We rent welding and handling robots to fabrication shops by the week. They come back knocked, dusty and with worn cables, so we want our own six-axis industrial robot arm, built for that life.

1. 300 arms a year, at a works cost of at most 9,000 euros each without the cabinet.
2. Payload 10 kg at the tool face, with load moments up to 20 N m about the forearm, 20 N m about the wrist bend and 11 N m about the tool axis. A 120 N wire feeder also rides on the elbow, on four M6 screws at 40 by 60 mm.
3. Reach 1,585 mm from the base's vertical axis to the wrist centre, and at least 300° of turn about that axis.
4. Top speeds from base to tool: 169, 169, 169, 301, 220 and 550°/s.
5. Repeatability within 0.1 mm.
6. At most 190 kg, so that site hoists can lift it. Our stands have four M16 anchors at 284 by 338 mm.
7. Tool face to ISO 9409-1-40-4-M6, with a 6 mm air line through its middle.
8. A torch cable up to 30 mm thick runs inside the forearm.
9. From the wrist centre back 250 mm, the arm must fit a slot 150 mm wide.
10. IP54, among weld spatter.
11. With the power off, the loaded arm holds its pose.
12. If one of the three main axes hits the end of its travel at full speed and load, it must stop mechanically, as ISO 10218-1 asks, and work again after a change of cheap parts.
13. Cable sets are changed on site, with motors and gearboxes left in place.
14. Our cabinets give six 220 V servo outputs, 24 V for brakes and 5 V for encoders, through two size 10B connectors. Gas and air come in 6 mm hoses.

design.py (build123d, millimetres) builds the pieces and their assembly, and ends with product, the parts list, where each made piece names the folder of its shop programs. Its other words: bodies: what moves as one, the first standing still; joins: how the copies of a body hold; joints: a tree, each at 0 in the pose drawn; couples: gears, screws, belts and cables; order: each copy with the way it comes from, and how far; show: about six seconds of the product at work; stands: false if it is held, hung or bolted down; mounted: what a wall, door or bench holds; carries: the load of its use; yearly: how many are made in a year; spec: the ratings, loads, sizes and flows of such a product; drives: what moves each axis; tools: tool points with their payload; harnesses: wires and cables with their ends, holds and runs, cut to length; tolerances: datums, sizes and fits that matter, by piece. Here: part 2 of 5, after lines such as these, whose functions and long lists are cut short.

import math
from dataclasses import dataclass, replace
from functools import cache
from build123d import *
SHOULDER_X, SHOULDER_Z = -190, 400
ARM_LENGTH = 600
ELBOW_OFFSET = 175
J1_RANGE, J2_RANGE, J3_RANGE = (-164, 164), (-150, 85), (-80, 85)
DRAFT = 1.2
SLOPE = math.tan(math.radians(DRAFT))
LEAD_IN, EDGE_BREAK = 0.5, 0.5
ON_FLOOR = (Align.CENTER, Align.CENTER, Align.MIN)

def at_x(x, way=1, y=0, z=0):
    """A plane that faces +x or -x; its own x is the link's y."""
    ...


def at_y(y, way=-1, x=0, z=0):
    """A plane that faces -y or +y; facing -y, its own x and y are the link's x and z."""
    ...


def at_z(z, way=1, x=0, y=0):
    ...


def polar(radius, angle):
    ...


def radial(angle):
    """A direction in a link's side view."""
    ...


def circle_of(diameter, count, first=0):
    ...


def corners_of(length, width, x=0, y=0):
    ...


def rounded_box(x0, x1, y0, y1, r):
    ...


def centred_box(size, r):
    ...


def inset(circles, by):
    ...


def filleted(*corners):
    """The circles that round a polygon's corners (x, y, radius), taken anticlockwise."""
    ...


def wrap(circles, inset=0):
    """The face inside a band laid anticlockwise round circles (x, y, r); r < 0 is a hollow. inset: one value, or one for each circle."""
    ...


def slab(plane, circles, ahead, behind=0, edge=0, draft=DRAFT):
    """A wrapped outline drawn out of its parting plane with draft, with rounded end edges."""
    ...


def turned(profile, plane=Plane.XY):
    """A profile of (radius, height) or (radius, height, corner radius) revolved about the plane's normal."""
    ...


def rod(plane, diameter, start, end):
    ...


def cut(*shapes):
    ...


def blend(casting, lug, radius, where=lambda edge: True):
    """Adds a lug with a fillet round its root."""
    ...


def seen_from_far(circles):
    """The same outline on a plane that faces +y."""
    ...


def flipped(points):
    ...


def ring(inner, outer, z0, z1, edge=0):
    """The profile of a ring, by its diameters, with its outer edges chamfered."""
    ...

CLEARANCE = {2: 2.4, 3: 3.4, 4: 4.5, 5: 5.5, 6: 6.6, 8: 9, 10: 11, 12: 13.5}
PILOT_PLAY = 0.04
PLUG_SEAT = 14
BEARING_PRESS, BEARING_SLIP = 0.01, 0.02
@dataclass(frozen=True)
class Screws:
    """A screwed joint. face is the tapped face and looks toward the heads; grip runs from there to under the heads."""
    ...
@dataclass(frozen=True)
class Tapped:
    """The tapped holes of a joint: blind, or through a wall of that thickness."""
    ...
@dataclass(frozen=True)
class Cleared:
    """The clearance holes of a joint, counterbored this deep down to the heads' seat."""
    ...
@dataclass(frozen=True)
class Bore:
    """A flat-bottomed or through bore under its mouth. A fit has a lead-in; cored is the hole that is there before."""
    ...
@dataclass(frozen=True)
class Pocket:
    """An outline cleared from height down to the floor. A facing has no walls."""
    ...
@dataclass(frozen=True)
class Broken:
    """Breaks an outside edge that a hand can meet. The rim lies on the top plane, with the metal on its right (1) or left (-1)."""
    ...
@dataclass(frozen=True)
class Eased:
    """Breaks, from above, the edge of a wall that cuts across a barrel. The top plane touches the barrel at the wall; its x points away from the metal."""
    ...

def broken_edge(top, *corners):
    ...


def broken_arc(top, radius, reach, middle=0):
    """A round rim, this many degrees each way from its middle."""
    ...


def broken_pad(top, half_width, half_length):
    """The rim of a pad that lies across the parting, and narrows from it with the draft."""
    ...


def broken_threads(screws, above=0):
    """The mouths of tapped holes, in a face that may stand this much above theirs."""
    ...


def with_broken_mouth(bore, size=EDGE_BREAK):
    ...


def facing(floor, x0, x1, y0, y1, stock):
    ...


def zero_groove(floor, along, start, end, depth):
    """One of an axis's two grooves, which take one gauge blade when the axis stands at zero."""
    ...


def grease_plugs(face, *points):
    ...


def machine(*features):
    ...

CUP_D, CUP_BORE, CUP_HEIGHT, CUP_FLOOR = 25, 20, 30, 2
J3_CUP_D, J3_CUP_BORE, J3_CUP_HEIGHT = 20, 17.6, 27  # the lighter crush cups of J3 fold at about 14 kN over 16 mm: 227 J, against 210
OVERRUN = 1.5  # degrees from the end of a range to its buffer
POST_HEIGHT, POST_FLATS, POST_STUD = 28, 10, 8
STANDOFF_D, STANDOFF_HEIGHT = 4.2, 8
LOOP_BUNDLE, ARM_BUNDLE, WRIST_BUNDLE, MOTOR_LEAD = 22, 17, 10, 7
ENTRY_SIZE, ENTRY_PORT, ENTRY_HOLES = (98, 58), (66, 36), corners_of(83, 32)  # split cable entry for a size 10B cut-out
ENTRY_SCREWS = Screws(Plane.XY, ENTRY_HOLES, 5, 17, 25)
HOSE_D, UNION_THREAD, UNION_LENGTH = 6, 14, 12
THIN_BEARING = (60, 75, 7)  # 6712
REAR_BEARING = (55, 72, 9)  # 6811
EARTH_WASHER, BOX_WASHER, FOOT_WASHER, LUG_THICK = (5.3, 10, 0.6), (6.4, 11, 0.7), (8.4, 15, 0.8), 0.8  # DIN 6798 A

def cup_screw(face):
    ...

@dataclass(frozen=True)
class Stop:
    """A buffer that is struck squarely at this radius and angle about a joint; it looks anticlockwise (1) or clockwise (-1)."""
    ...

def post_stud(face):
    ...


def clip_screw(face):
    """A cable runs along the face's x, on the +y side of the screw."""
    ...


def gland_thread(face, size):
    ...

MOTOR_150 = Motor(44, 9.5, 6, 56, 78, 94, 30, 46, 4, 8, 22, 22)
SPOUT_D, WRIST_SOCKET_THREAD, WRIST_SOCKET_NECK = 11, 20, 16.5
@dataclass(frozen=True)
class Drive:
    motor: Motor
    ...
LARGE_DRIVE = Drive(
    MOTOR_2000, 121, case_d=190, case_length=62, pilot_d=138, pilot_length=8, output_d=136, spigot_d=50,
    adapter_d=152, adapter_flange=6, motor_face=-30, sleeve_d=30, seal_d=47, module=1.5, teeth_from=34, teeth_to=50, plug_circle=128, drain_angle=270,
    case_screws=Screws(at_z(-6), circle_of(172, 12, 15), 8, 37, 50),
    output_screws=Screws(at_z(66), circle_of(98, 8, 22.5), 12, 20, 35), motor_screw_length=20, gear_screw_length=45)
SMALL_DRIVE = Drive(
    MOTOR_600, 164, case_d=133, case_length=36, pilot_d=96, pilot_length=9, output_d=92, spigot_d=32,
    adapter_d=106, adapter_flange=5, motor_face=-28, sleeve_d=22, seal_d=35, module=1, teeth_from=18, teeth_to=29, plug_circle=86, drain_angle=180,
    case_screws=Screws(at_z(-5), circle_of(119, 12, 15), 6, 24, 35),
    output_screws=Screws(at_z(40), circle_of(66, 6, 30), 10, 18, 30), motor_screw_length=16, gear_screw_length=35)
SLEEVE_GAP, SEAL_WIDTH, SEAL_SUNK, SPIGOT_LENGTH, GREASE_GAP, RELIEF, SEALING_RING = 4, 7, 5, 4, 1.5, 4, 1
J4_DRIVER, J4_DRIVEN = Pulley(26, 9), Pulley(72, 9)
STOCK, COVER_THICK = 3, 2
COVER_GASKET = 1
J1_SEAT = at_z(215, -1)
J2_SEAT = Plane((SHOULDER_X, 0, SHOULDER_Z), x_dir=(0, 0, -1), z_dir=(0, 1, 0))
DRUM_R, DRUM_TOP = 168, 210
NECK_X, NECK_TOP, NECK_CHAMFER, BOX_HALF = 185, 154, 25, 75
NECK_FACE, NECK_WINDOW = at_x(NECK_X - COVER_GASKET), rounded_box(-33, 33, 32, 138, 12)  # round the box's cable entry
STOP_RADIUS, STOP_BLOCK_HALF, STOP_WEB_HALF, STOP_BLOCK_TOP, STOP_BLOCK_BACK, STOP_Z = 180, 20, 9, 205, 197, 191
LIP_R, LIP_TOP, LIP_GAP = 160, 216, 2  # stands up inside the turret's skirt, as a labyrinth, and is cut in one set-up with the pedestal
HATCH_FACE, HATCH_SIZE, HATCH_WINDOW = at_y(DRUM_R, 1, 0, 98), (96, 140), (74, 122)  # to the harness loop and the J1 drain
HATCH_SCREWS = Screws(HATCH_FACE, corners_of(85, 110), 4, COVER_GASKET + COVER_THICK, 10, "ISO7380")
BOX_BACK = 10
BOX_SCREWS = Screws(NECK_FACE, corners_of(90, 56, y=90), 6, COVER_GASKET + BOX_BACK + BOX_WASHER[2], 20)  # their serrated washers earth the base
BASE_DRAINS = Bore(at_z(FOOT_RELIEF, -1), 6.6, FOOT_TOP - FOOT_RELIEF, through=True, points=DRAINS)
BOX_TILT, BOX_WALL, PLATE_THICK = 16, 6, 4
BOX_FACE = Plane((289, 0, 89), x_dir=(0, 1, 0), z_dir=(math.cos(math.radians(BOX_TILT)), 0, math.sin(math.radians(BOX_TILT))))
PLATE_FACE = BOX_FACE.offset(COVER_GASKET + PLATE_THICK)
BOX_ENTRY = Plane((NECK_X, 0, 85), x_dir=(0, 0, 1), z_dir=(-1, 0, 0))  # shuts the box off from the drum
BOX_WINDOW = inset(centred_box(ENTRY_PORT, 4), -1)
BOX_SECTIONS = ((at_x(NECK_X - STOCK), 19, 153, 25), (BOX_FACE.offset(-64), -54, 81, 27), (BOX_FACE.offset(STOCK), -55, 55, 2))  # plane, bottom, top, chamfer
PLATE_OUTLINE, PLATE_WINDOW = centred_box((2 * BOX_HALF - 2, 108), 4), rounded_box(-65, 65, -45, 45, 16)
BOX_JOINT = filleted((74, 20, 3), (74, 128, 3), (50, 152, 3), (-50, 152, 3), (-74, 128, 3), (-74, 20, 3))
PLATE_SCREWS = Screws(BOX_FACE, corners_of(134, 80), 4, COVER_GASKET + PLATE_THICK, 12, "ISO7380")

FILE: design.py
SOCKET_PLACES = ((0, 25), (0, -25))
SOCKET_HOLES = corners_of(83, 32)  # size 10B bulkhead housing
SOCKET_CUTOUT = (66, 35)
SOCKET_SCREWS = Screws(PLATE_FACE, tuple((x + u, y + v) for u, v in SOCKET_PLACES for x, y in SOCKET_HOLES), 4, 5, 10, "ISO7380")
EARTH_SCREW = Screws(at_x(NECK_X + BOX_BACK), ((-45, 90),), 5, EARTH_WASHER[2] + LUG_THICK, 10)  # on the harness's ring lug
PLATE_UNIONS = ((57.2, 22), (57.2, -22))
DOOR_FACE = at_y(BOX_HALF + 1, 1, 232, 77)
DOOR_SIZE, DOOR_WINDOW = (84, 92), (64, 72)
DOOR_SCREWS = Screws(DOOR_FACE, corners_of(56, 82), 4, COVER_GASKET + COVER_THICK, 10, "ISO7380")
BOARD_SIZE, BOARD_THICK, BOARD_CORNER = (60, 68), 1.6, 3
ENCODER_HEADERS, SIGNAL_HEADER = tuple((x, y) for x in (-4, 17) for y in (0, 8.5, 17)), (10, 27)
BOARD_HOLES = corners_of(52, 60)
CELL_PLACE = (0, -17)
BOARD_FACE = DOOR_FACE.offset(DOOR_SCREWS.grip - STANDOFF_HEIGHT).reverse()
BOARD_SCREWS = Screws(BOARD_FACE, BOARD_HOLES, 3, BOARD_THICK, 8, "ISO7380")
BOX_CUTS = (
    facing(at_x(NECK_X, -1), -BOX_HALF - 2, BOX_HALF + 2, -158, -15, STOCK),
    facing(BOX_FACE, -BOX_HALF - 2, BOX_HALF + 2, -60, 60, STOCK),
    facing(DOOR_FACE, -44, 44, -48, 48, 2),
    Bore(at_x(NECK_X, -1), CLEARANCE[6], BOX_BACK, through=True, points=flipped(BOX_SCREWS.points)),
    Tapped(replace(EARTH_SCREW, face=at_x(NECK_X, -1), points=flipped(EARTH_SCREW.points)), BOX_BACK),
    Tapped(ENTRY_SCREWS.on(BOX_ENTRY), BOX_BACK),
    Tapped(PLATE_SCREWS), Tapped(DOOR_SCREWS, BOX_WALL + 1),
)


def box_body(wall):
    with BuildPart() as body:
        for plane, bottom, top, corner in BOX_SECTIONS:
            half, low, high, ridge = BOX_HALF - wall, bottom + wall, top - wall, 1.5
            with BuildSketch(plane):
                Polygon((0, low - ridge), (half, low), (half, high - corner), (half - corner, high), (0, high + ridge),
                        (corner - half, high), (-half, high - corner), (-half, low), align=None)
        loft(ruled=True)
    return body.part


@cache
def box_skin():
    with BuildPart() as skin:
        add(box_body(0))
        add(slab(DOOR_FACE.offset(-2), centred_box(DOOR_SIZE, 6), 4))
    return skin.part


@cache
def box_rooms():
    with BuildPart() as rooms:
        add(box_body(BOX_WALL))
        split(bisect_by=at_x(NECK_X + BOX_BACK))
        split(bisect_by=BOX_FACE.offset(-13), keep=Keep.BOTTOM)
        add(slab(BOX_ENTRY.offset(STOCK), BOX_WINDOW, 0, 20, draft=0))
        add(slab(BOX_FACE.offset(STOCK), PLATE_WINDOW, 0, 20, draft=0))
        add(slab(DOOR_FACE.offset(2), centred_box(DOOR_WINDOW, 4), 0, 12, draft=0))
    return rooms.part


def make_connector_box():
    with BuildPart() as box:
        add(box_skin())
        cut(box_rooms())
        machine(*BOX_CUTS)
    return box.part


def flat_cover(outline, thickness, *holes):
    """A sheet on z = 0; holes are (diameter, points)."""
    with BuildPart() as cover:
        with BuildSketch():
            add(wrap(outline)) if isinstance(outline, tuple) else Circle(outline / 2)
            for d, points in holes:
                with Locations(*points):
                    Circle(d / 2, mode=Mode.SUBTRACT)
        extrude(amount=thickness)
    return cover.part


def holes_for(screws):
    return CLEARANCE[screws.size], screws.points


def gasket(outline, window, screws):
    with BuildPart() as sheet:
        add(flat_cover(outline, COVER_GASKET, holes_for(screws)))
        cut(slab(Plane.XY, window, COVER_GASKET, draft=0))
    return sheet.part


def make_hatch_gasket():
    return gasket(centred_box(HATCH_SIZE, 8), centred_box(HATCH_WINDOW, 12), HATCH_SCREWS)


def make_box_gasket():
    return gasket(BOX_JOINT, NECK_WINDOW, BOX_SCREWS)


def make_plate_gasket():
    return gasket(PLATE_OUTLINE, PLATE_WINDOW, PLATE_SCREWS)


def make_door_gasket():
    return gasket(centred_box(DOOR_SIZE, 6), centred_box(DOOR_WINDOW, 4), DOOR_SCREWS)


def make_base_hatch():
    with BuildPart() as hatch:
        add(flat_cover(centred_box(HATCH_SIZE, 8), COVER_THICK, holes_for(HATCH_SCREWS)))
    return hatch.part


def make_connector_plate():
    with BuildPart() as plate:
        add(flat_cover(PLATE_OUTLINE, PLATE_THICK, holes_for(PLATE_SCREWS),
                       (SOCKET_SCREWS.size, SOCKET_SCREWS.points), (UNION_THREAD, PLATE_UNIONS)))
        with BuildSketch():
            with Locations(*SOCKET_PLACES):
                RectangleRounded(*SOCKET_CUTOUT, 2)
        extrude(amount=PLATE_THICK, mode=Mode.SUBTRACT)
    return plate.part


SOCKET_BACK = 6
LATCH = filleted((-5, 8, 2), (5, 8, 2), (9, 19, 4), (7, 38, 4), (-12, 38, 1), (-12, 32, 1), (1, 32, 2), (1, 22, 2), (-5, 16, 2))


def make_socket():
    with BuildPart() as socket:
        add(flat_cover(centred_box((93, 43), 4), SOCKET_SCREWS.grip, (CLEARANCE[4], SOCKET_HOLES)))
        add(slab(Plane.XY, centred_box((73, 42), 5), 22, draft=0))
        add(slab(Plane.XY, centred_box((64, 34), 2), 0, SOCKET_BACK, draft=0))
        cut(slab(at_z(12), centred_box((65, 34), 3), 10, draft=0))
        for way in (1, -1):
            add(slab(at_x(way * 36.5), LATCH, 1, 1, draft=0))
    return socket.part


def make_battery_door():
    with BuildPart() as door:
        add(flat_cover(centred_box(DOOR_SIZE, 6), COVER_THICK, holes_for(DOOR_SCREWS), (STANDOFF_D, BOARD_HOLES)))
    return door.part


def make_battery_board():
    with BuildPart() as board:
        add(flat_cover(centred_box(BOARD_SIZE, BOARD_CORNER), BOARD_THICK, (3.2, BOARD_HOLES),
                       (2.6, [(way * 23.2, CELL_PLACE[1] - way * 6) for way in (1, -1)])))
    return board.part


# ---------------------------------------------------------------- Turret
DISC_BOTTOM, DISC_TOP = 212, 273
DISC = [(0, DISC_BOTTOM), (168, DISC_BOTTOM), (164, 246, 4), (138, 264, 10), (0, DISC_TOP)]
SKIRT_INSIDE = ((157, DISC_BOTTOM), (150, 237, 5), (136, 247, 8))  # the skirt grows from 11 to 15 mm toward the roof, which feeds it
SKIRT_ARC = 156  # degrees each way from the tail to the nose
BARREL_R, POCKET_R, POCKET_MOUTH, BARREL_BACK = 111, 79, -95, 2
BARREL_ROUNDING = ((0, 0), (-20, 0.03), (-40, 0.07), (-58, 0.16), (-74, 0.34), (-87, 0.63), (-93, 0.92), (POCKET_MOUTH, 1.15))  # y, share of the full inset
WELL_R, WELL_FLOOR, WELL_TOP, WELL_FILLET = 85, J1_SEAT.origin.Z - LARGE_DRIVE.motor_face, 480, 4
WELL_WALL = [(0, 250), (122, 250), (122, 262), (105, 267, 12), (101, 440), (0, 440)]
WELL_SLANT = Plane((-31, 0, 405), z_dir=(-math.cos(math.radians(43)), SLOPE, -math.sin(math.radians(43))))
TAIL_BLOCK, TAIL_HALF = rounded_box(60, 187, 220, 290, 6), 52
DISC_SIDE = rounded_box(-186, 186, 200, 269, 5)  # gives the tail block its top and end
NOSE_X, NOSE_HALF = -196, 66
NOSE = filleted((NOSE_X, DISC_BOTTOM, 3), (-150, DISC_BOTTOM, 3), (-150, 243, 3), (NOSE_X, 236, 3))
NOSE_FLANKS = [Plane((NOSE_X, way * 40, 0), z_dir=(0.5, -way, 0)) for way in (1, -1)]
RIM_PADS, RIM_PAD_Y, RIM_HOLES = (-29, 29), -186, (222, 235)  # for a cable bracket
J2_ZERO_ANGLE = 234
J2_ZERO_FACE, J2_ZERO_PAD = Plane(J2_SEAT.origin, x_dir=radial(J2_ZERO_ANGLE), z_dir=(0, -1, 0)), rounded_box(100, 125, -8, 8, 3)
J2_LUG_ANGLES = (89, 127)
J2_STOPS = [Stop((SHOULDER_X, 43, SHOULDER_Z), 115, flank - end - way * OVERRUN, way, CUP_HEIGHT) for flank, end, way in zip(J2_LUG_ANGLES, J2_RANGE[::-1], (1, -1))]
BUTTRESS = filleted(J2_STOPS[1].corner(40, 0, 4), (-58, 250, 4), J2_STOPS[0].corner(17, 0, 3), J2_STOPS[0].corner(-16, 0, 3),
                    (-109, 329, 70), J2_STOPS[1].corner(-16, 0, 3))
BUTTRESS_Y = 59
J2_BUFFERS = [cup_screw(stop.seat) for stop in J2_STOPS]
CABLE_WINDOW = (at_x(-55, -1, -59, 354), centred_box((34, 42), 10), 85)
SHOULDER_HOLLOW = filleted((-130, 232, 4), (-106, 232, 4), (-98, 335, 5), (-134, 295, 12))
# The stop pin's foot is let into the nose, whose shoulders take the blow. Its flanks taper, to land flat on the buffers.
# At 45 kN its root sees 750 MPa, a shoulder 230 MPa and a screw 20 kN.
STOP_SEAT = at_z(DISC_BOTTOM + 10, -1, -STOP_RADIUS - 2)
STOP_FOOT, STOP_FOOT_THICK, STOP_PIN_END, STOP_ROOT = (27, 72), 14, 44, 2
STOP_FOOT_OUTLINE = centred_box(STOP_FOOT, 3.5)
STOP_BLADE = filleted((12.5, -4.8, 1), (12.5, 4.8, 1), (-12.5, 11.2, 1), (-12.5, -11.2, 1))
STOP_SCREWS = Screws(Plane.XY, circle_of(50, 2, 90), 8, 5.5, 20)
STOP_POCKET = rounded_box(-22, STOP_FOOT[0] / 2 + 0.2, -STOP_FOOT[1] / 2 - 0.05, STOP_FOOT[1] / 2 + 0.05, 3.2)
LIFTING_EYES = [Screws(at_z(z, 1, x, y), ((0, 0),), 12, 0, 20.5) for x, y, z in ((SHOULDER_X, -20, 509), (168, -8, 267), (-50, 110, 263))]  # for DIN 580 M12
ENTRY_ANGLE, ENTRY_RADIUS, ENTRY_WALL = 60, 123, 16  # all the harness's lower ends pass the port under this entry
TURRET_ENTRY = Plane((*polar(ENTRY_RADIUS, ENTRY_ANGLE), 254), x_dir=(*polar(1, ENTRY_ANGLE + 90), 0), z_dir=(0, 0, 1))
ROOF_SCREW = Screws(at_z(249, 1, 0, 113), ((0, 0),), 5, 14, 25)  # draws the post with the loop's upper clip up against the roof
ROOF_POST = Plane(ROOF_SCREW.face.origin, x_dir=(-1, 0, 0), z_dir=(0, 0, -1))
ROOF_CLIP = clip_screw(ROOF_POST.offset(POST_HEIGHT))
TURRET_POST = post_stud(Plane((-12, 137, 263), x_dir=(1, 0, 0), z_dir=(0, 0, 1)))
TURRET_CLIP = clip_screw(TURRET_POST.face.offset(POST_HEIGHT))


def drive_seat(d, seat, stock):
    """Spot face, adapter bore and tapped ring for a main drive."""
    face = seat.offset(-d.adapter_flange)
    return (Bore(seat.offset(stock), d.case_d + 3, stock + d.adapter_flange, cored=d.adapter_d - 8),
            Bore(face, d.adapter_d, 1 - d.motor_face - d.adapter_flange, fit=True, cored=d.adapter_d - 8),
            Tapped(d.case_screws.on(seat)))


REEL_HOLES = Bore(at_z(270), 9, 51, through=True, points=((176, 36), (176, -36)))  # for a wire reel's bracket
TURRET_CUTS = (
    *drive_seat(LARGE_DRIVE, J1_SEAT, -STOCK), *drive_seat(LARGE_DRIVE, J2_SEAT, BARREL_BACK),
    Bore(at_z(DISC_BOTTOM, -1), 2 * (LIP_R + LIP_GAP), LIP_TOP + LIP_GAP - DISC_BOTTOM, cored=2 * LIP_R - 8),
    Pocket(STOP_SEAT, STOP_POCKET, STOP_SEAT.origin.Z - DISC_BOTTOM), Tapped(STOP_SCREWS.on(STOP_SEAT), 18),
    *(feature for eye in LIFTING_EYES for feature in (*with_broken_mouth(Bore(eye.face.offset(4), 31, 4), 3.5), Tapped(eye), broken_threads(eye))),
    zero_groove(at_y(165, 1), (0, 0, 1), DISC_BOTTOM - 3, DISC_BOTTOM + 16, STOCK),
    zero_groove(J2_SEAT.offset(-12), radial(J2_ZERO_ANGLE), 119, 129, 12),
    Pocket(TURRET_ENTRY, inset(centred_box(ENTRY_SIZE, 10), -1.5), 15), Pocket(TURRET_ENTRY.offset(-ENTRY_WALL), centred_box(ENTRY_PORT, 5.2), ENTRY_WALL),
    Tapped(ENTRY_SCREWS.on(TURRET_ENTRY), ENTRY_WALL), Bore(ROOF_POST.offset(STOCK), POST_FLATS + 3, STOCK), Cleared(ROOF_SCREW, 4),
    Bore(TURRET_POST.face.offset(STOCK), POST_FLATS + 4, STOCK), Tapped(TURRET_POST),
    broken_arc(at_z(DISC_BOTTOM, -1), DRUM_R, SKIRT_ARC), broken_edge(at_z(STOP_SEAT.origin.Z, -1), *((NOSE_X + abs(y) * SLOPE, y) for y in (-30, 0, 30))),
)
RIM_SCREWS = Screws(at_y(RIM_PAD_Y), tuple((x, z) for x in RIM_PADS for z in RIM_HOLES), 5, 0, 8)
# Water runs out of the J1 motor's well into the drum, and leaves by the base's drains
WELL_DRAIN = Bore(Plane((0, WELL_FILLET - WELL_R, WELL_FLOOR + WELL_FILLET), x_dir=(1, 0, 0), z_dir=(0, 1, 1)), BASE_DRAINS.d, 35, through=True)
TURRET_HOLES = (WELL_DRAIN, *with_broken_mouth(REEL_HOLES, 2.2), *map(Tapped, J2_BUFFERS), Tapped(RIM_SCREWS), broken_threads(RIM_SCREWS))


def shoulder_outline(inset):
    return ((SHOULDER_X, SHOULDER_Z, BARREL_R - 23 * inset), (-188 + 48 * inset, 244, -35), (-140 + 48 * inset, 232, 8),
            (50 - 30 * inset, 244, 18), (20 - 20 * inset, 320 + 20 * inset, 20), (-125, 416, 60 - 3 * inset))

def turret_disc():
    with BuildPart() as disc:
        add(turned(DISC, Plane.XY.rotated((0, 0, 90))))
        blend(disc, slab(at_y(0), TAIL_BLOCK, TAIL_HALF, TAIL_HALF), 6)
        add(slab(at_y(0), DISC_SIDE, DRUM_R + 2, DRUM_R + 2), mode=Mode.INTERSECT)
        for x in RIM_PADS:
            blend(disc, slab(at_y(-150), rounded_box(x - 9, x + 9, DISC_BOTTOM + 3.5, 241.5, 6), -150 - RIM_PAD_Y), 3)
        with BuildPart() as nose:
            add(slab(at_y(0), NOSE, NOSE_HALF, NOSE_HALF))
            for flank in NOSE_FLANKS:
                split(bisect_by=flank)
                fillet(nose.faces().filter_by(flank)[0].edges(), 1.5)
    return disc.part


@cache
def turret_skin():
    with BuildPart() as skin:
        loft([at_y(y) * wrap(shoulder_outline(inset)) for y, inset in BARREL_ROUNDING])
        with BuildPart() as wall:
            add(turned(WELL_WALL))
            split(bisect_by=WELL_SLANT)
            split(bisect_by=at_y(0))
            fillet(wall.faces().filter_by(WELL_SLANT)[0].edges().sort_by(Axis.Y)[0], 3)
        add(turned(ring(0, 2 * BARREL_R - 4, -4, BARREL_BACK, EDGE_BREAK), J2_SEAT))
        add(turret_disc())
        add(slab(J2_ZERO_FACE, J2_ZERO_PAD, 30, edge=1.5))
        add(slab(at_y(0), BUTTRESS, 0, BUTTRESS_Y, 2))
    return skin.part


@cache
def turret_rooms():
    """Underside, J1 motor well and the cable window to the J2 pocket."""
    hole, boss = LARGE_DRIVE.adapter_d / 2 - 4, J1_SEAT.origin.Z + STOCK
    with BuildPart() as rooms:
        add(turned([(0, DISC_BOTTOM), *SKIRT_INSIDE, (104, 247, 6), (102, boss, 2), (hole, boss),
                    (hole, WELL_FLOOR), (WELL_R, WELL_FLOOR, WELL_FILLET), (WELL_R, WELL_TOP), (0, WELL_TOP)]))
        cut(slab(at_y(0), BUTTRESS, 0, BUTTRESS_Y, 2), turned([(0, -33), (18, -33, 5), (22, 0), (0, 0)], LIFTING_EYES[2].face))
        add([slab(*CABLE_WINDOW, draft=0), slab(at_y(-36), SHOULDER_HOLLOW, 26, 24, 3)])
        cut(motor_pocket())
    return rooms.part


def motor_pocket():
    hole, floor = LARGE_DRIVE.adapter_d / 2 - 4, LARGE_DRIVE.motor_face
    return turned([(0, BARREL_BACK), (hole, BARREL_BACK), (hole - 0.5, 0), (hole + 0.5, floor), (POCKET_R - 1.5, floor),
                   (POCKET_R, POCKET_MOUTH + EDGE_BREAK), (POCKET_R + EDGE_BREAK + 1, POCKET_MOUTH - 1), (0, POCKET_MOUTH - 1)], J2_SEAT)


def make_turret():
    with BuildPart() as turret:
        add(turret_skin())
        cut(motor_pocket())
        cut(turret_rooms())
        machine(*TURRET_HOLES, *TURRET_CUTS)
    return turret.part


def solid_blank(outside):
    return turned([(0, outside[0][1]), *outside, (0, outside[-1][1])])


STOP_PIN_HOLES = Cleared(STOP_SCREWS, STOP_FOOT_THICK - STOP_SCREWS.grip)


def make_stop_pin():
    with BuildPart() as pin:
        Box(2 * STOP_FOOT[0], 2 * STOP_FOOT[1], STOP_FOOT_THICK, align=ON_FLOOR)
        add(slab(Plane.XY, STOP_BLADE, STOP_PIN_END, draft=0))
        fillet(pin.faces().filter_by(Plane.XY).sort_by(Axis.Z)[1].inner_wires()[0].edges(), STOP_ROOT)
        add(slab(Plane.XY, STOP_FOOT_OUTLINE, STOP_PIN_END, draft=0), mode=Mode.INTERSECT)
        machine(STOP_PIN_HOLES)
    return pin.part


# ---------------------------------------------------------------- Upper arm: origin on J2, z toward J3
ARM_PARTING, ARM_WALL = 78, 9
ARM_OUTLINE = ((0, 0, 96), (2063, 410, -2000), (0, ARM_LENGTH, 69), (-2063, 410, -2000))
ARM_INNER = ((64, 100), (54, 230), (48, 380), (56, 530))  # y, z
ARM_OUTER = ((132, 90), (108, 190), (88, 360), (96, 470), (112, 542))
SPINE = filleted((-54, 70, 1), (54, 70, 1), (32, 128, 8), (-32, 128, 8))
SPINE_Y, SPINE_SPAN = 128, (60, 520)
ARM_HOLLOW = filleted((-44, 72, 6), (44, 72, 6), (27, 119, 6), (-27, 119, 6))
ARM_HOLLOW_SPAN = (92, 475)
ARM_PASSAGE = rounded_box(-24, 24, 88, 101, 5)  # ties the core to its prints at the hubs
ARM_WINDOW = (at_y(100, 1, 0, 315), centred_box((28, 80), 13), SPINE_Y - 100)
ARM_CLIP_Y, ARM_CLIP_Z = 143, (230, 400)
ARM_CLIPS = [clip_screw(Plane((-11, ARM_CLIP_Y, z), x_dir=(0, 0, 1), z_dir=(0, 1, 0))) for z in ARM_CLIP_Z]
ARM_COVER_FACE = at_y(SPINE_Y, 1, 0, sum(ARM_CLIP_Z) / 2)
ARM_COVER_SCREWS = Screws(ARM_COVER_FACE, corners_of(46, 110), 4, 2.5, 10, "ISO7380")
ARM_EARTH = Screws(at_y(SPINE_Y - 2, 1, -6, 376), ((0, 0),), 5, EARTH_SCREW.grip, EARTH_SCREW.length)  # on a bare spot face
ARM_BRACKETS = [Screws(at_y(y, -1, 0, z), circle_of(28, 2) + circle_of(8, 2, 90), 4, 0, 8) for y, z in ((55, 215), (47.5, 375))]  # for the welding cable's clamps
J3_SEAT_Y = 18
COVER_RECESS = 5


@dataclass(frozen=True)
class Hub:
    """One end of the upper arm."""
    drive: Drive
    seat: Plane
    outer: float
    pocket: float

    @property
    def face(self):
        return self.seat.offset(self.outer - self.seat.origin.Y)

    @property
    def cover_d(self):
        return self.pocket + 26

    @property
    def cover_screws(self):
        return Screws(self.face.offset(-COVER_RECESS), circle_of(self.pocket + 14, 4, 45), 4, COVER_THICK, 8, "ISO7380")

    @property
    def drain(self):
        return grease_plugs(self.seat.offset(self.drive.output_face + self.drive.output_screws.grip), self.drive.drain)

    @property
    def cuts(self):
        d, joint = self.drive, self.seat.offset(self.drive.output_face).reverse()
        return (Bore(joint.offset(2.5), d.output_d + 4, 2.5), Bore(joint, d.spigot_d, SPIGOT_LENGTH + 1, fit=True),
                d.dowel_slot(joint), d.drain_recess(joint), *with_broken_mouth(Bore(self.face, self.cover_d + 1, COVER_RECESS, cored=self.pocket - 2)),
                Cleared(d.output_screws.on(self.seat), 2), Tapped(self.cover_screws),
                Bore(self.drain.face.offset(2), PLUG_SEAT, 2, points=self.drain.points), Tapped(self.drain, d.output_screws.grip))

    def room(self):
        floor = self.drive.output_face + self.drive.output_screws.grip + 2
        top = self.outer - self.seat.origin.Y
        return turned([(0, floor), (self.pocket / 2 - 1, floor, 3), (self.pocket / 2, top), (0, top)], self.seat)


SHOULDER_HUB = Hub(LARGE_DRIVE, at_y(0, 1), ARM_OUTER[0][0], 130)
ELBOW_HUB = Hub(SMALL_DRIVE, at_y(J3_SEAT_Y, 1, 0, ARM_LENGTH), ARM_OUTER[-1][0], 94)
J2_LUG = filleted(*((*polar(radius, angle), r) for radius, angle, r in (
    (101, J2_LUG_ANGLES[1], 2.5), (108, sum(J2_LUG_ANGLES) / 2, 80), (101, J2_LUG_ANGLES[0], 2.5),
    (130, J2_LUG_ANGLES[0], 2.5), (131, sum(J2_LUG_ANGLES) / 2, 100), (130, J2_LUG_ANGLES[1], 2.5))))
J2_LUG_Y, J3_POST_Y, ZERO_LUG_Y, J3_ZERO_X = 25, 20, 27, 9
J3_FLANKS, J3_STOP_RADIUS = (-50, -107), 88  # the elbow's buffers land on the post's rear flank and the zero lug's front flank


def by_j3(radius, angle):
    x, z = polar(radius, angle)
    return x, ARM_LENGTH + z, 3


J3_POST = filleted(by_j3(74, -68), by_j3(104, -68), by_j3(101, J3_FLANKS[0]), by_j3(74, J3_FLANKS[0]))
ZERO_LUG = filleted(by_j3(76, J3_FLANKS[1]), by_j3(102, J3_FLANKS[1]), by_j3(101, -75), by_j3(76, -73))
ARM_TOOLING_HOLES = [Bore(hub.face, 6.6, hub.outer - inner, through=True, points=((x, z), (-x, z)))
                     for hub, inner, x, z in ((SHOULDER_HUB, ARM_INNER[0][0], 86, 0), (ELBOW_HUB, ARM_INNER[-1][0], 40, 54))]
ARM_TOOLING_CUTS = [feature for holes in ARM_TOOLING_HOLES for feature in with_broken_mouth(holes)]
ARM_CUTS = (
    *SHOULDER_HUB.cuts, *ELBOW_HUB.cuts, Tapped(ARM_COVER_SCREWS, 10), *(Tapped(clip) for clip in ARM_CLIPS),
    Bore(ARM_EARTH.face.offset(2), 18, 2), Tapped(ARM_EARTH, ARM_WALL), *(Tapped(holes, ARM_WALL + 2) for holes in ARM_BRACKETS),
    *(broken_threads(holes, 1.5) for holes in ARM_BRACKETS),
    zero_groove(at_y(ZERO_LUG_Y + 2, -1, J3_ZERO_X), (0, 0, 1), 498, 532, 2),
    zero_groove(at_y(ARM_INNER[0][0] + 5), radial(J2_ZERO_ANGLE), 86, 100, 5),
)


def arm_beam(wall):
    with BuildPart() as beam:
        add(slab(at_y(ARM_PARTING), inset(ARM_OUTLINE, wall), 34, 56, draft=0 if wall else DRAFT))
        with BuildSketch(at_x(0)):
            with BuildLine():
                inner, outer = (Spline([(y + shift, z) for y, z in points], tangents=((0, 1), (0, 1))) for points, shift in ((ARM_INNER, wall), (ARM_OUTER, -wall)))
                for end, z in ((0, -100), (1, ARM_LENGTH + 100)):
                    Polyline(inner @ end, ((inner @ end).X, z), ((outer @ end).X, z), outer @ end)
            make_face()
        extrude(amount=100, both=True, mode=Mode.INTERSECT)
        fillet([edge for edge in beam.edges() if abs(edge.tangent_at(0.5).Y) < 0.9], 3)
    return beam.part


@cache
def arm_skin():
    with BuildPart() as skin:
        add(arm_beam(0))
        with BuildPart():
            add(slab(at_z(SPINE_SPAN[0]), SPINE, SPINE_SPAN[1] + 20 - SPINE_SPAN[0], draft=0))
            split(bisect_by=Plane((0, SPINE_Y, SPINE_SPAN[1] - 45), z_dir=(0, -3, -1)))
        for outline, y, root in ((J2_LUG, J2_LUG_Y, 5), (J3_POST, J3_POST_Y, 3), (ZERO_LUG, ZERO_LUG_Y, 3)):
            blend(skin, slab(at_y(66), outline, 66 - y, edge=1.5), root)
        for clip in ARM_CLIPS:
            add(slab(clip.face.offset(SPINE_Y - ARM_CLIP_Y - 1), rounded_box(-9, 9, -8, 24, 5), ARM_CLIP_Y - SPINE_Y + 1))
    return skin.part


@cache
def arm_rooms():
    with BuildPart() as rooms:
        add(arm_beam(ARM_WALL))
        split(bisect_by=at_z(ARM_HOLLOW_SPAN[0]))
        split(bisect_by=at_z(ARM_HOLLOW_SPAN[1] + 20, -1))
        add(slab(at_z(ARM_HOLLOW_SPAN[0]), ARM_HOLLOW, ARM_HOLLOW_SPAN[1] - ARM_HOLLOW_SPAN[0], draft=0))
        add(slab(at_z(40), ARM_PASSAGE, ARM_LENGTH - 70, draft=0))
        add([SHOULDER_HUB.room(), ELBOW_HUB.room(), slab(*ARM_WINDOW, draft=0)])
    return rooms.part


def make_upper_arm():
    with BuildPart() as arm:
        add(arm_skin())
        cut(arm_rooms())
        machine(*ARM_TOOLING_CUTS, *ARM_CUTS)
    return arm.part


def make_hub_cover(hub):
    with BuildPart() as cover:
        add(flat_cover(hub.cover_d, COVER_THICK, holes_for(hub.cover_screws)))
    return cover.part


ARM_COVER_HALF, ARM_COVER_HEIGHT, ARM_COVER_LENGTH, PLASTIC_WALL = 28, 39, 186, 2.5
NICHE_R, PLASTIC_CORNER = 5.4, PLASTIC_WALL / 2


def arm_cover_form(wall):
    """The hood as a solid, less this wall, with a niche for each screw. Corners are rounded with half a wall inside, and a wall more outside."""
    half, top, seat = ARM_COVER_HALF, ARM_COVER_HEIGHT, ARM_COVER_SCREWS.grip
    with BuildPart() as form:
        hood = extrude(at_y(ARM_COVER_LENGTH) * wrap(filleted((-half, -10, 4), (half, -10, 4), (half - 1.5, top, 20), (1.5 - half, top, 20)), wall), 2 * ARM_COVER_LENGTH, dir=(0, -1, 0))
        split(bisect_by=Plane.XY)
        cut(*(slab(at_z(-1), ((x, y, NICHE_R + wall), (2 * x, y, NICHE_R + wall)), top + 2, draft=-DRAFT) for x, y in ARM_COVER_SCREWS.points))
        fillet([edge for edge in form.edges(Select.NEW) if edge.center().Z > 1], PLASTIC_CORNER + PLASTIC_WALL - wall)
        if wall < seat:
            blend(form, slab(Plane.XY, centred_box((4 * half, ARM_COVER_LENGTH + 20), 1), seat, draft=0), PLASTIC_CORNER, lambda edge: abs(edge.center().Z - seat) < 0.01)
            add(hood, mode=Mode.INTERSECT)
        for way in (1, -1):
            split(bisect_by=Plane((0, way * ARM_COVER_LENGTH / 2, 0), z_dir=(0, -way, -3 * SLOPE)))
    return form.part


ARM_COVER_HOLES = Cleared(replace(ARM_COVER_SCREWS, face=Plane.XY))


def make_upper_arm_cover():
    """Hood over the harness clips and the core window"""
    with BuildPart() as cover:
        add(arm_cover_form(0))
        cut(arm_cover_form(PLASTIC_WALL))
        machine(ARM_COVER_HOLES)
    return cover.part


# ---------------------------------------------------------------- Elbow housing: origin on J3, forearm toward -x
def on_j4(x, way=1, y=0, z=0):
    return at_x(x, way, y, ELBOW_OFFSET + z)


J3_SEAT = at_y(J3_SEAT_Y, 1)
J3_BARREL_R, J3_POCKET_R, J3_MOUTH = 74, 59, -68
NECK = ((0, 0, J3_BARREL_R), *filleted((5, 74, 1), (-64, 79, 80), (-128, 145, 5), (-213, 140, 5), (-143, 13, 300), (-45, -59, 1))[1:-1])
NECK_NEAR = ((-60, -80), (-52, -30), (-38, 36), (-38, 84), (-33, 125), (-33, 170))  # y, z of the near face
ELBOW_FRONT, ELBOW_BACK, ELBOW_R, ELBOW_BORE = -222, -56, 68, 94
J4_MOTOR_AT, J4_MOTOR_X, J4_WALL = (-93.3, 4), -80, 10
J4_SLACKEN, J4_TIGHTEN = 5, 1.5  # slid in, the motor gives 9.7 mm of belt, which needs 8.6 to pass the pulley's flange
J4_MOTOR_FLAT = at_y(-65.5, -1, 0, ELBOW_OFFSET)
NUT_PLATE, NUT_PLATE_THICK = (-21, 26, -21, 21), 4  # also shuts the slots
BELT_CASE = filleted((-30, 47, 4), (-123, 45, 8), (-123, -38, 16), (-30, -42, 4))
BELT_ROOM = ((0, 0, 40), (*J4_MOTOR_AT, 23.5))
JUNCTION, JUNCTION_Y, JUNCTION_RIM = rounded_box(-221, -84, 105, 243, 42), 108, 10
FEEDER_PADS, FEEDER_PAD_HALF, FEEDER_TOP, FEEDER_HALF = (-148, -108), 8, 247, 44
BRACKET_PADS, BRACKET_TOP = (-25, 9), 76
J4_ZERO_PAD, J4_ZERO_Y = rounded_box(-221, -196, ELBOW_OFFSET - 12, ELBOW_OFFSET + 12, 3), -69
J3_ZERO_PAD = rounded_box(J3_ZERO_X - 12, J3_ZERO_X + 12, -77, -66, 2)
J3_STOP_Y = (33.5, 39.5)  # each cup stands as near the lug's root as the post or the zero lug reaches
J3_STOPS = [Stop((0, y, 0), J3_STOP_RADIUS, flank + end - way * OVERRUN, way, J3_CUP_HEIGHT)
            for y, flank, end, way in zip(J3_STOP_Y, J3_FLANKS, J3_RANGE[::-1], (-1, 1))]
J3_BUFFERS, J3_LUG_Y = [cup_screw(stop.seat) for stop in J3_STOPS], 52
J3_LUG_END, J3_LUG_MIDDLE = ((-19, 0, 3), (14, 0, 3), (10, 18, 8)), sum(stop.angle % 360 for stop in J3_STOPS) / 2
J3_STOP_LUG = filleted(*(J3_STOPS[0].corner(*at) for at in J3_LUG_END), (*polar(88, J3_LUG_MIDDLE), 60),  # one arc carries both cups
                       *(J3_STOPS[1].corner(*at) for at in J3_LUG_END[::-1]), (*polar(82, J3_LUG_MIDDLE), 70))
J3_LUG_ROOT = filleted(*(J3_STOPS[0].corner(*at) for at in ((-30, -8, 3), (-14, -8, 3), (12, 2, 4), (9, 18, 8), (-36, 50, 3))))
# The J3 lead leaves the junction box through a drilled passage inside a gusset; a split plug in it shuts the box off from the neck
PASSAGE = Plane((-125, -6, 87), x_dir=(1, 0, 0), z_dir=(0, 0.8, 0.6))
PASSAGE_D, PASSAGE_CORE, PASSAGE_LENGTH, PASSAGE_WALL, PASSAGE_PLUG, PLUG_SQUEEZE = 25, 18, 72, 7, (30, 48), 1.6
GUSSET_HALF = PASSAGE_D / 2 + PASSAGE_WALL
ELBOW_HOLES = (*map(Tapped, J3_BUFFERS), Bore(PASSAGE.offset(PASSAGE_LENGTH), PASSAGE_D, PASSAGE_LENGTH))
DUCT_MOUTH = filleted((-36, 30, 5), (-16, 50, 5), (-48, 63, 5), (-62, 36, 5))  # passes the J3 plugs
NECK_DUCT = filleted((-36, 30, 5), (-16, 50, 5), (-66, 70, 30), (-112, 112, 5), (-150, 108, 8), (-112, 48, 20))
ELBOW_COVER_FACE, ELBOW_COVER_SIZE, ELBOW_COVER_HEIGHT = at_y(-36, -1, -100, 61), (62, 38), 11
ELBOW_WINDOW = centred_box((34, 20), 5.5)
ELBOW_COVER_SCREWS = Screws(ELBOW_COVER_FACE, ((-25, 0), (25, 0)), 3, 4, 10)
J4_SEAT = on_j4(-184, -1)
J4_CASE_D, J4_CASE_LENGTH, J4_OUTPUT_D, J4_OUTPUT_FACE, J4_SPIGOT, J4_BORE = 116, 36, 92, 39, 64, 56
J4_INPUT_D, J4_INPUT_FACE = 88, -10
J4_CASE_SCREWS = Screws(Plane.XY, circle_of(106, 8, 22.5), 4, 27, 35)
J4_OUTPUT_SCREWS = Screws(at_z(J4_OUTPUT_FACE), circle_of(78, 8, 22.5), 5, 6.5, 16)
J4_INPUT_SCREWS = Screws(at_z(J4_INPUT_FACE, -1), circle_of(79, 4, 45), 4, 5, 10)
J4_MOTOR_FACE = Plane(on_j4(J4_MOTOR_X, 1, *J4_MOTOR_AT).origin, x_dir=(0, 0, 1), z_dir=(1, 0, 0))
J4_SLOTTED_WALL = 5
J4_MOTOR_SCREWS = Screws(J4_MOTOR_FACE.offset(J4_SLOTTED_WALL).reverse(), MOTOR_150.holes, 4, J4_SLOTTED_WALL + MOTOR_150.flange, 16)  # heads outside, clear of the belt
J4_BELT_X = -63.5
BELT_COVER_THICK, BELT_COVER_PILOT = 10, 98
BELT_COVER_BOSS = (86, 19)
BELT_COVER_SPIGOT = (BELT_COVER_PILOT - PILOT_PLAY, 2)
BELT_COVER_SCREWS = Screws(on_j4(ELBOW_BACK), (polar(58, 30), polar(58, 100), (-114, 37), (-108, -28), polar(58, -100), polar(58, -30)), 4, 5, 12)
JUNCTION_FACE = at_y(JUNCTION_Y, 1)
JUNCTION_SCREWS = Screws(JUNCTION_FACE, flipped([(x + dx, z + dz) for (x, z, r), angle in zip(JUNCTION, (45, 135, 225, 315))
                                                   for dx, dz in [polar(r - 7, angle)]]), 4, COVER_GASKET + PLATE_THICK, 12, "ISO7380")
TRUNK_ENTRY, TRUNK_GROMMET = (-138, 186), (ARM_BUNDLE, 40, PLATE_THICK)  # the harness's upper ends pass its hole
ELBOW_POST = post_stud(Plane((-112, JUNCTION_Y + JUNCTION_SCREWS.grip, 133), x_dir=(-0.6, 0, 0.8), z_dir=(0, 1, 0)))
ELBOW_CLIP = clip_screw(ELBOW_POST.face.offset(POST_HEIGHT))
ELBOW_UNIONS = Screws(at_z(240), ((-168, 56), (-168, 80)), UNION_THREAD, 0, UNION_LENGTH)
WRIST_OUTLETS = [gland_thread(on_j4(-87, 1, 86, z), WRIST_SOCKET_THREAD) for z in (-14, 18)]  # motors, encoders
J4_GLAND = gland_thread(at_z(240, 1, -134, 79), 32)  # the J4 plugs pass its hole
SADDLE_WALLS, SADDLE_R = (-98, -70), 67.8
J4_SADDLE = Pocket(at_z(234), rounded_box(*SADDLE_WALLS, -45, 45, 5.5), 10)  # the J4 lead crosses here, behind the feeder's pads and under their plane
J4_CLIP = clip_screw(Plane((-91, 20, J4_SADDLE.floor.origin.Z), x_dir=(0, -1, 0), z_dir=(0, 0, 1)))
REAR_POST = post_stud(on_j4(ELBOW_BACK + BELT_COVER_THICK, 1, 52, 5))
REAR_CLIP = clip_screw(REAR_POST.face.offset(POST_HEIGHT))


def j4_slot(x, top, width, y=0, z=0):
    """A slot of the J4 motor's wall, from x up to top; the motor slides in it to tension the belt."""
    y, z = J4_MOTOR_AT[0] + y, J4_MOTOR_AT[1] + z
    return Pocket(on_j4(x), ((y + J4_SLACKEN, z, width / 2), (y - J4_TIGHTEN, z, width / 2)), top - x)


NUT_PLATE_SEAT = J4_MOTOR_X + J4_SLOTTED_WALL
NUT_PLATE_ROOM = inset(rounded_box(NUT_PLATE[0] - J4_TIGHTEN, NUT_PLATE[1] + J4_SLACKEN, *NUT_PLATE[2:], 4.7), -0.5)
FEEDER_SCREWS = Screws(at_z(FEEDER_TOP), tuple((x, y) for x in FEEDER_PADS for y in (-30, 30)), 6, 0, 9)
J4_ZERO_SCREWS = Screws(at_y(J4_ZERO_Y, -1, -202, ELBOW_OFFSET), ((0, 6), (0, -6)), 4, 0, 4)
BELT_CASE_END, ELBOW_FRONT_R = at_y(-123, -1, 0, ELBOW_OFFSET), 62.7
BELT_CASE_RIM = Wire(wrap(BELT_CASE).edges().sort_by(Axis.X)[:5]).trim(0.1, 0.9)  # up to its blends into the barrel
ELBOW_BREAKS = (
    broken_arc(on_j4(ELBOW_FRONT, -1), ELBOW_FRONT_R, 165),
    broken_arc(on_j4(ELBOW_BACK), ELBOW_R, 92, 40),  # below, the stop lug shields the rim
    Broken(on_j4(ELBOW_BACK), BELT_CASE_RIM, -1),
    Broken(on_j4(J4_MOTOR_X, -1), BELT_CASE_RIM.trim(0.125, 0.865).mirror(Plane.XZ)),
    *(broken_pad(at_z(FEEDER_TOP, 1, x), FEEDER_PAD_HALF, FEEDER_HALF) for x in FEEDER_PADS),
    *(Eased(Plane((x, 0, ELBOW_OFFSET + SADDLE_R), (way, 0, 0), (0, 0, 1)), SADDLE_R, 25) for x, way in zip(SADDLE_WALLS, (1, -1))),
    broken_threads(FEEDER_SCREWS), broken_threads(J4_ZERO_SCREWS),
)
ELBOW_CUTS = (
    *drive_seat(SMALL_DRIVE, J3_SEAT, 0),
    facing(on_j4(ELBOW_FRONT, -1), -66, 66, -66, 66, STOCK),
    Bore(on_j4(ELBOW_FRONT, -1), J4_CASE_D, J4_SEAT.origin.X - ELBOW_FRONT, fit=True, cored=J4_CASE_D - 24),
    Tapped(J4_CASE_SCREWS.on(J4_SEAT)),
    facing(on_j4(ELBOW_BACK), -125, 70, -70, 70, 2 * STOCK),
    Bore(on_j4(ELBOW_BACK), BELT_COVER_PILOT, 3, fit=True, cored=ELBOW_BORE),
    Pocket(on_j4(NUT_PLATE_SEAT, 1, *J4_MOTOR_AT), NUT_PLATE_ROOM, ELBOW_BACK - NUT_PLATE_SEAT),
    j4_slot(J4_MOTOR_X - 1, NUT_PLATE_SEAT, MOTOR_150.pilot + 0.5),
    *(j4_slot(J4_MOTOR_X - 0.5, NUT_PLATE_SEAT, 5.2, *hole) for hole in MOTOR_150.holes), Tapped(BELT_COVER_SCREWS),
    Pocket(J4_MOTOR_FLAT, rounded_box(J4_MOTOR_X - 26, J4_MOTOR_X, -60, 60, 11), 60),
    Pocket(J4_MOTOR_FLAT, rounded_box(J4_MOTOR_X - MOTOR_150.length - 12, J4_MOTOR_X - 10, -24, 24, 11), STOCK),
    J4_SADDLE, Tapped(J4_CLIP),
    Pocket(ELBOW_COVER_FACE, centred_box((ELBOW_COVER_SIZE[0] + 2, ELBOW_COVER_SIZE[1] + 2), 5.5), STOCK),
    Pocket(ELBOW_COVER_FACE.offset(-14), ELBOW_WINDOW, 14), Tapped(ELBOW_COVER_SCREWS),
    Tapped(J4_ZERO_SCREWS),
    zero_groove(at_y(J4_ZERO_Y + 1.5, -1, 0, ELBOW_OFFSET), (1, 0, 0), -228, -207, 1.5), zero_groove(at_z(-74.5, -1, J3_ZERO_X), (0, 1, 0), -5, 21, 2.5),
    *with_broken_mouth(Bore(BELT_CASE_END, 6, 2.5, points=((-73, 19), (-73, -11)))),
    facing(JUNCTION_FACE, -223, -82, -245, -103, STOCK), Tapped(JUNCTION_SCREWS),
    *(feature for outlet in WRIST_OUTLETS for feature in (Bore(outlet.face.offset(4), 31, 4), Tapped(outlet, 12))),
    Bore(J4_GLAND.face.offset(4), 43, 4), Tapped(J4_GLAND, 12),
    Bore(ELBOW_UNIONS.face.offset(4), 22, 4, points=ELBOW_UNIONS.points), Tapped(ELBOW_UNIONS, 12),
    facing(at_z(FEEDER_TOP), FEEDER_PADS[0] - 10, FEEDER_PADS[1] + 10, -FEEDER_HALF - 1, FEEDER_HALF + 1, STOCK),
    Tapped(FEEDER_SCREWS),
    *ELBOW_BREAKS,
)

@cache
def elbow_skin():
    with BuildPart() as skin:
        add(slab(at_y(0), NECK, -J3_MOUTH, J3_SEAT_Y))
        with BuildSketch(at_x(0)):
            with BuildLine():
                near = FilletPolyline(NECK_NEAR, radius=60)
                Polyline(near @ 0, (J3_SEAT_Y, NECK_NEAR[0][1]), (J3_SEAT_Y, NECK_NEAR[-1][1]), near @ 1)
            make_face()
        extrude(amount=250, both=True, mode=Mode.INTERSECT)
        fillet([edge for edge in skin.edges() if edge.bounding_box().max.Y < -20], 4)
        add(turned([(0, ELBOW_FRONT - STOCK), (62.5, ELBOW_FRONT - STOCK), (ELBOW_R - 1, -165, 200), (ELBOW_R, ELBOW_BACK + STOCK), (0, ELBOW_BACK + 2 * STOCK)], on_j4(0)))
        fillet(skin.edges(Select.NEW), 5)
        add(turned([(0, 20), (J3_BARREL_R - 1, 20), (J3_BARREL_R - 2, 45, 60), (J3_POCKET_R + 6, -J3_MOUTH, 3), (0, -J3_MOUTH)], at_y(0)))
        with BuildPart(mode=Mode.PRIVATE) as case:
            add(slab(on_j4(J4_MOTOR_X - 2 * STOCK), BELT_CASE, 40, draft=0))
            add(slab(at_y(0), rounded_box(J4_MOTOR_X - 5, ELBOW_BACK + 2 * STOCK, 100, 250, 4), 130), mode=Mode.INTERSECT)
        blend(skin, case.part, 8, lambda edge: edge.center().X < ELBOW_BACK)
        for x in FEEDER_PADS:
            blend(skin, slab(at_y(0), rounded_box(x - FEEDER_PAD_HALF, x + FEEDER_PAD_HALF, 215, FEEDER_TOP + STOCK, 3), FEEDER_HALF, FEEDER_HALF), 3)
        add(slab(at_y(0), JUNCTION, 0, JUNCTION_Y + STOCK))
        with BuildPart():
            add(slab(at_y(0, x=PASSAGE.origin.X), rounded_box(-GUSSET_HALF - 1, GUSSET_HALF + 1, 50, 135, 4), 0, 66))
            split(bisect_by=Plane(PASSAGE.origin + PASSAGE.y_dir * GUSSET_HALF, z_dir=-PASSAGE.y_dir))
        for x in BRACKET_PADS:
            add(slab(at_y(0), rounded_box(x - 8, x + 8, 58, BRACKET_TOP, 3), 58, 12, 1.5))
        add(slab(at_y(-50), J4_ZERO_PAD, -50 - J4_ZERO_Y))
        for outline, ahead in ((J3_ZERO_PAD, 2), (J3_LUG_ROOT, 8)):
            add(slab(at_y(0), outline, ahead, J3_SEAT_Y - 1))
        add(slab(at_y(0), J3_STOP_LUG, 2, J3_LUG_Y))
    return skin.part


@cache
def elbow_rooms():
    """J4 bore, belt room, junction box, the duct down the neck and the J3 pocket"""
    hole, floor, mouth = SMALL_DRIVE.adapter_d / 2 - 4, SMALL_DRIVE.motor_face, J3_MOUTH - J3_SEAT_Y
    with BuildPart() as rooms:
        extrude(at_y(36) * wrap(JUNCTION, JUNCTION_RIM + 2), JUNCTION_Y + STOCK - 36, dir=(0, 1, 0))
        add(slab(at_y(0), NECK_DUCT, 24, 4, draft=0))
        add([slab(at_y(0), DUCT_MOUTH, 31, draft=0), rod(PASSAGE, PASSAGE_CORE, 0, PASSAGE_LENGTH)])
        cut(rod(on_j4(0), J4_CASE_D + 12, ELBOW_FRONT, J4_SEAT.origin.X + 16), rod(on_j4(0), ELBOW_BORE + 12, ELBOW_FRONT, ELBOW_BACK))
        add(turned([(0, 0), (hole, 0), (hole, floor), (J3_POCKET_R - 1, floor), (J3_POCKET_R, mouth), (0, mouth)], J3_SEAT))
        add(rod(on_j4(0), ELBOW_BORE, ELBOW_FRONT - STOCK, ELBOW_BACK + 2 * STOCK))
        add(rod(on_j4(0), J4_CASE_D - 8, ELBOW_FRONT - STOCK, J4_SEAT.origin.X - STOCK))
        add(slab(on_j4(J4_MOTOR_X + J4_WALL), BELT_ROOM, ELBOW_BACK + 2 * STOCK - J4_MOTOR_X - J4_WALL, draft=0))
    return rooms.part


def make_elbow_housing():
    with BuildPart() as elbow:
        add(elbow_skin())
        cut(elbow_rooms())
        machine(*ELBOW_CUTS, *ELBOW_HOLES)
        cut(turned([(0, 0), (PASSAGE_D / 2, 0), (0, -0.3 * PASSAGE_D)], PASSAGE))  # the drill's point
    return elbow.part


def make_elbow_cover():
    with BuildPart() as cover:
        add(slab(Plane.XY, centred_box(ELBOW_COVER_SIZE, 5), ELBOW_COVER_HEIGHT, edge=1.5))
        cut(slab(Plane.XY, centred_box((38, ELBOW_COVER_SIZE[1] - 2 * PLASTIC_WALL), 3), ELBOW_COVER_HEIGHT - PLASTIC_WALL))
        machine(Cleared(replace(ELBOW_COVER_SCREWS, face=at_z(-COVER_GASKET)), ELBOW_COVER_HEIGHT))
    return cover.part


def make_elbow_gasket():
    return gasket(centred_box(ELBOW_COVER_SIZE, 5), ELBOW_WINDOW, ELBOW_COVER_SCREWS)


def make_junction_gasket():
    return gasket(seen_from_far(inset(JUNCTION, 2)), seen_from_far(inset(JUNCTION, JUNCTION_RIM + 2)), JUNCTION_SCREWS)


def make_passage_plug():
    with BuildPart() as plug:
        add(turned(ring(MOTOR_LEAD + 0.5, PASSAGE_D + PLUG_SQUEEZE, *PASSAGE_PLUG, 1.5)))
    return plug.part


def make_nut_plate():
    with BuildPart() as plate:
        add(flat_cover(rounded_box(*NUT_PLATE, 4.7), NUT_PLATE_THICK, (MOTOR_150.pilot, [(0, 0)]), (MOTOR_150.screw, MOTOR_150.holes)))
    return plate.part


JUNCTION_POST_HOLE = flipped([(ELBOW_POST.face.origin.X, ELBOW_POST.face.origin.Z)])


def make_junction_cover():
    with BuildPart() as cover:
        add(flat_cover(seen_from_far(inset(JUNCTION, 1)), PLATE_THICK, holes_for(JUNCTION_SCREWS),
                       (TRUNK_GROMMET[1], flipped([TRUNK_ENTRY])), (ELBOW_POST.size, JUNCTION_POST_HOLE)))
    return cover.part


# ---------------------------------------------------------------- J4 drive: the case's seat on z = 0, forearm toward +z
# The reducer is of the large-bore series, like FBS-32-2UH. The steel sleeve is the forearm's shaft: fast in the output flange's hub, it runs in a
# second bearing 169 mm behind the reducer's, and the pair takes over half of the forearm's moment (180 N m in fast moves) as two radial loads.
SLEEVE_D, SLEEVE_BORE = REAR_BEARING[0] + BEARING_PRESS, 50
OUTPUT_FLANGE_D, OUTPUT_FLANGE_THICK, OUTPUT_HUB = 118, 12, (66, 28)
INPUT_FLOAT = 1.2  # the reducer alone locates the pulley shaft: its bearing slides in the belt cover
J4_REAR = J4_SEAT.origin.X - ELBOW_BACK
J4_TEETH = (J4_REAR + 2.6, J4_REAR + 12.4)
REAR_BEARING_Z = J4_REAR - BELT_COVER_BOSS[1]
# Two snap rings SW 55 hold the rear bearing on the sleeve; its outer ring floats in the belt cover, which comes off over it
SNAP_RING, SNAP_GROOVE, SNAP_PLAY, SLEEVE_TAIL = (53.8, 58.4, 1.5), 1.6, 0.1, 4  # the ring's bore, outside and thickness
SNAP_PLACES = (REAR_BEARING_Z - SNAP_PLAY - SNAP_GROOVE / 2, REAR_BEARING_Z + REAR_BEARING[2] + SNAP_GROOVE / 2)
SNAP_GROOVES = [(z - SNAP_GROOVE / 2, z + SNAP_GROOVE / 2) for z in SNAP_PLACES]
SLEEVE_SPAN = (REAR_BEARING_Z - SLEEVE_TAIL, J4_OUTPUT_FACE + OUTPUT_FLANGE_THICK + OUTPUT_HUB[1])
TUBE_SCREWS = Screws(at_z(J4_OUTPUT_FACE + OUTPUT_FLANGE_THICK), circle_of(106, 6, 30), 6, 9, 20)
TUBE_DOWEL, SMALL_DOWEL = polar(52, 0), (5, 10)
BELT_COVER_CUTS = (
    Bore(at_z(-2, -1), THIN_BEARING[1], THIN_BEARING[2] + 2 + INPUT_FLOAT, fit=True),
    Bore(at_z(THIN_BEARING[2] + INPUT_FLOAT, -1), REAR_BEARING[1], BELT_COVER_BOSS[1] - THIN_BEARING[2] - INPUT_FLOAT, fit=True, through=True),
    Cleared(replace(BELT_COVER_SCREWS, face=Plane.XY), BELT_COVER_THICK - BELT_COVER_SCREWS.grip),
    Tapped(replace(REAR_POST, face=at_z(BELT_COVER_THICK, 1, REAR_POST.face.origin.Y, REAR_POST.face.origin.Z - ELBOW_OFFSET)), BELT_COVER_THICK),
)
BELT_COVER = ((0, 0, ELBOW_R), (-57, 58.5, -12), BELT_CASE[1], BELT_CASE[2], (-63, -52.5, -12))
OUTPUT_FLANGE_CUTS = (
    Cleared(J4_OUTPUT_SCREWS, OUTPUT_FLANGE_THICK - J4_OUTPUT_SCREWS.grip), Tapped(TUBE_SCREWS, OUTPUT_FLANGE_THICK),
    Bore(TUBE_SCREWS.face, SMALL_DOWEL[0], SMALL_DOWEL[1] / 2, fit=True, points=(TUBE_DOWEL,)),
)


def make_j4_circular_spline():
    with BuildPart() as case:
        add(turned(ring(J4_OUTPUT_D + 0.1, J4_CASE_D - PILOT_PLAY, 0, J4_CASE_LENGTH, LEAD_IN)))
        cut(rod(Plane.XY, J4_OUTPUT_D + 6.1, 21.95, 32.05))
        machine(Cleared(J4_CASE_SCREWS, J4_CASE_LENGTH))
    return case.part


def make_j4_flexspline():
    """Cup on the inner ring of the crossed roller bearing."""
    with BuildPart() as output:
        add(turned(ring(J4_BORE, J4_OUTPUT_D, 1, J4_OUTPUT_FACE, LEAD_IN)))
        add(turned(ring(J4_BORE, J4_OUTPUT_D + 6, 22, 32)))
        add(turned(ring(J4_BORE, J4_SPIGOT - PILOT_PLAY, 30, J4_OUTPUT_FACE + 2.5, LEAD_IN)))
        cut(rod(Plane.XY, 80.1, 0, 19.05), rod(Plane.XY, 86.1, 3.95, 14.05))
        machine(Tapped(J4_OUTPUT_SCREWS))
    return output.part


def make_j4_wave_generator():
    with BuildPart() as generator:
        add([rod(Plane.XY, 80, -2, 19), rod(Plane.XY, 86, 4, 14), rod(Plane.XY, J4_INPUT_D, J4_INPUT_FACE, -1)])
        Hole(J4_BORE / 2)
        machine(Bore(J4_INPUT_SCREWS.face, J4_SPIGOT, 3, fit=True), Tapped(J4_INPUT_SCREWS))
    return generator.part


def pulley_shaft_profiles():
    """Outside and inside, each from the rear end."""
    seat, end, c, pilot = (THIN_BEARING[0] + BEARING_PRESS) / 2, J4_REAR - THIN_BEARING[2], LEAD_IN, (J4_SPIGOT - PILOT_PLAY) / 2
    waist, back, nose = THIN_BEARING[0] / 2 + 1.5, J4_INPUT_FACE - J4_INPUT_SCREWS.grip, J4_INPUT_FACE + 2.5
    outside = [(seat - c, end), (seat, end + c), (seat, J4_REAR), (waist, J4_REAR), (waist, J4_TEETH[0]), (J4_DRIVEN.radius, J4_TEETH[0]),
               (J4_DRIVEN.radius, J4_TEETH[1] + 6), (J4_DRIVEN.radius, back), (J4_INPUT_D / 2, back), (J4_INPUT_D / 2, J4_INPUT_FACE),
               (pilot, J4_INPUT_FACE), (pilot, nose - c), (pilot - c, nose)]
    return outside, [(J4_BORE / 2, end), (J4_BORE / 2, nose)]


PULLEY_SHAFT_CUTS = (Bore(at_z(J4_INPUT_FACE), CLEARANCE[4], J4_INPUT_SCREWS.grip, through=True, points=J4_INPUT_SCREWS.points),)
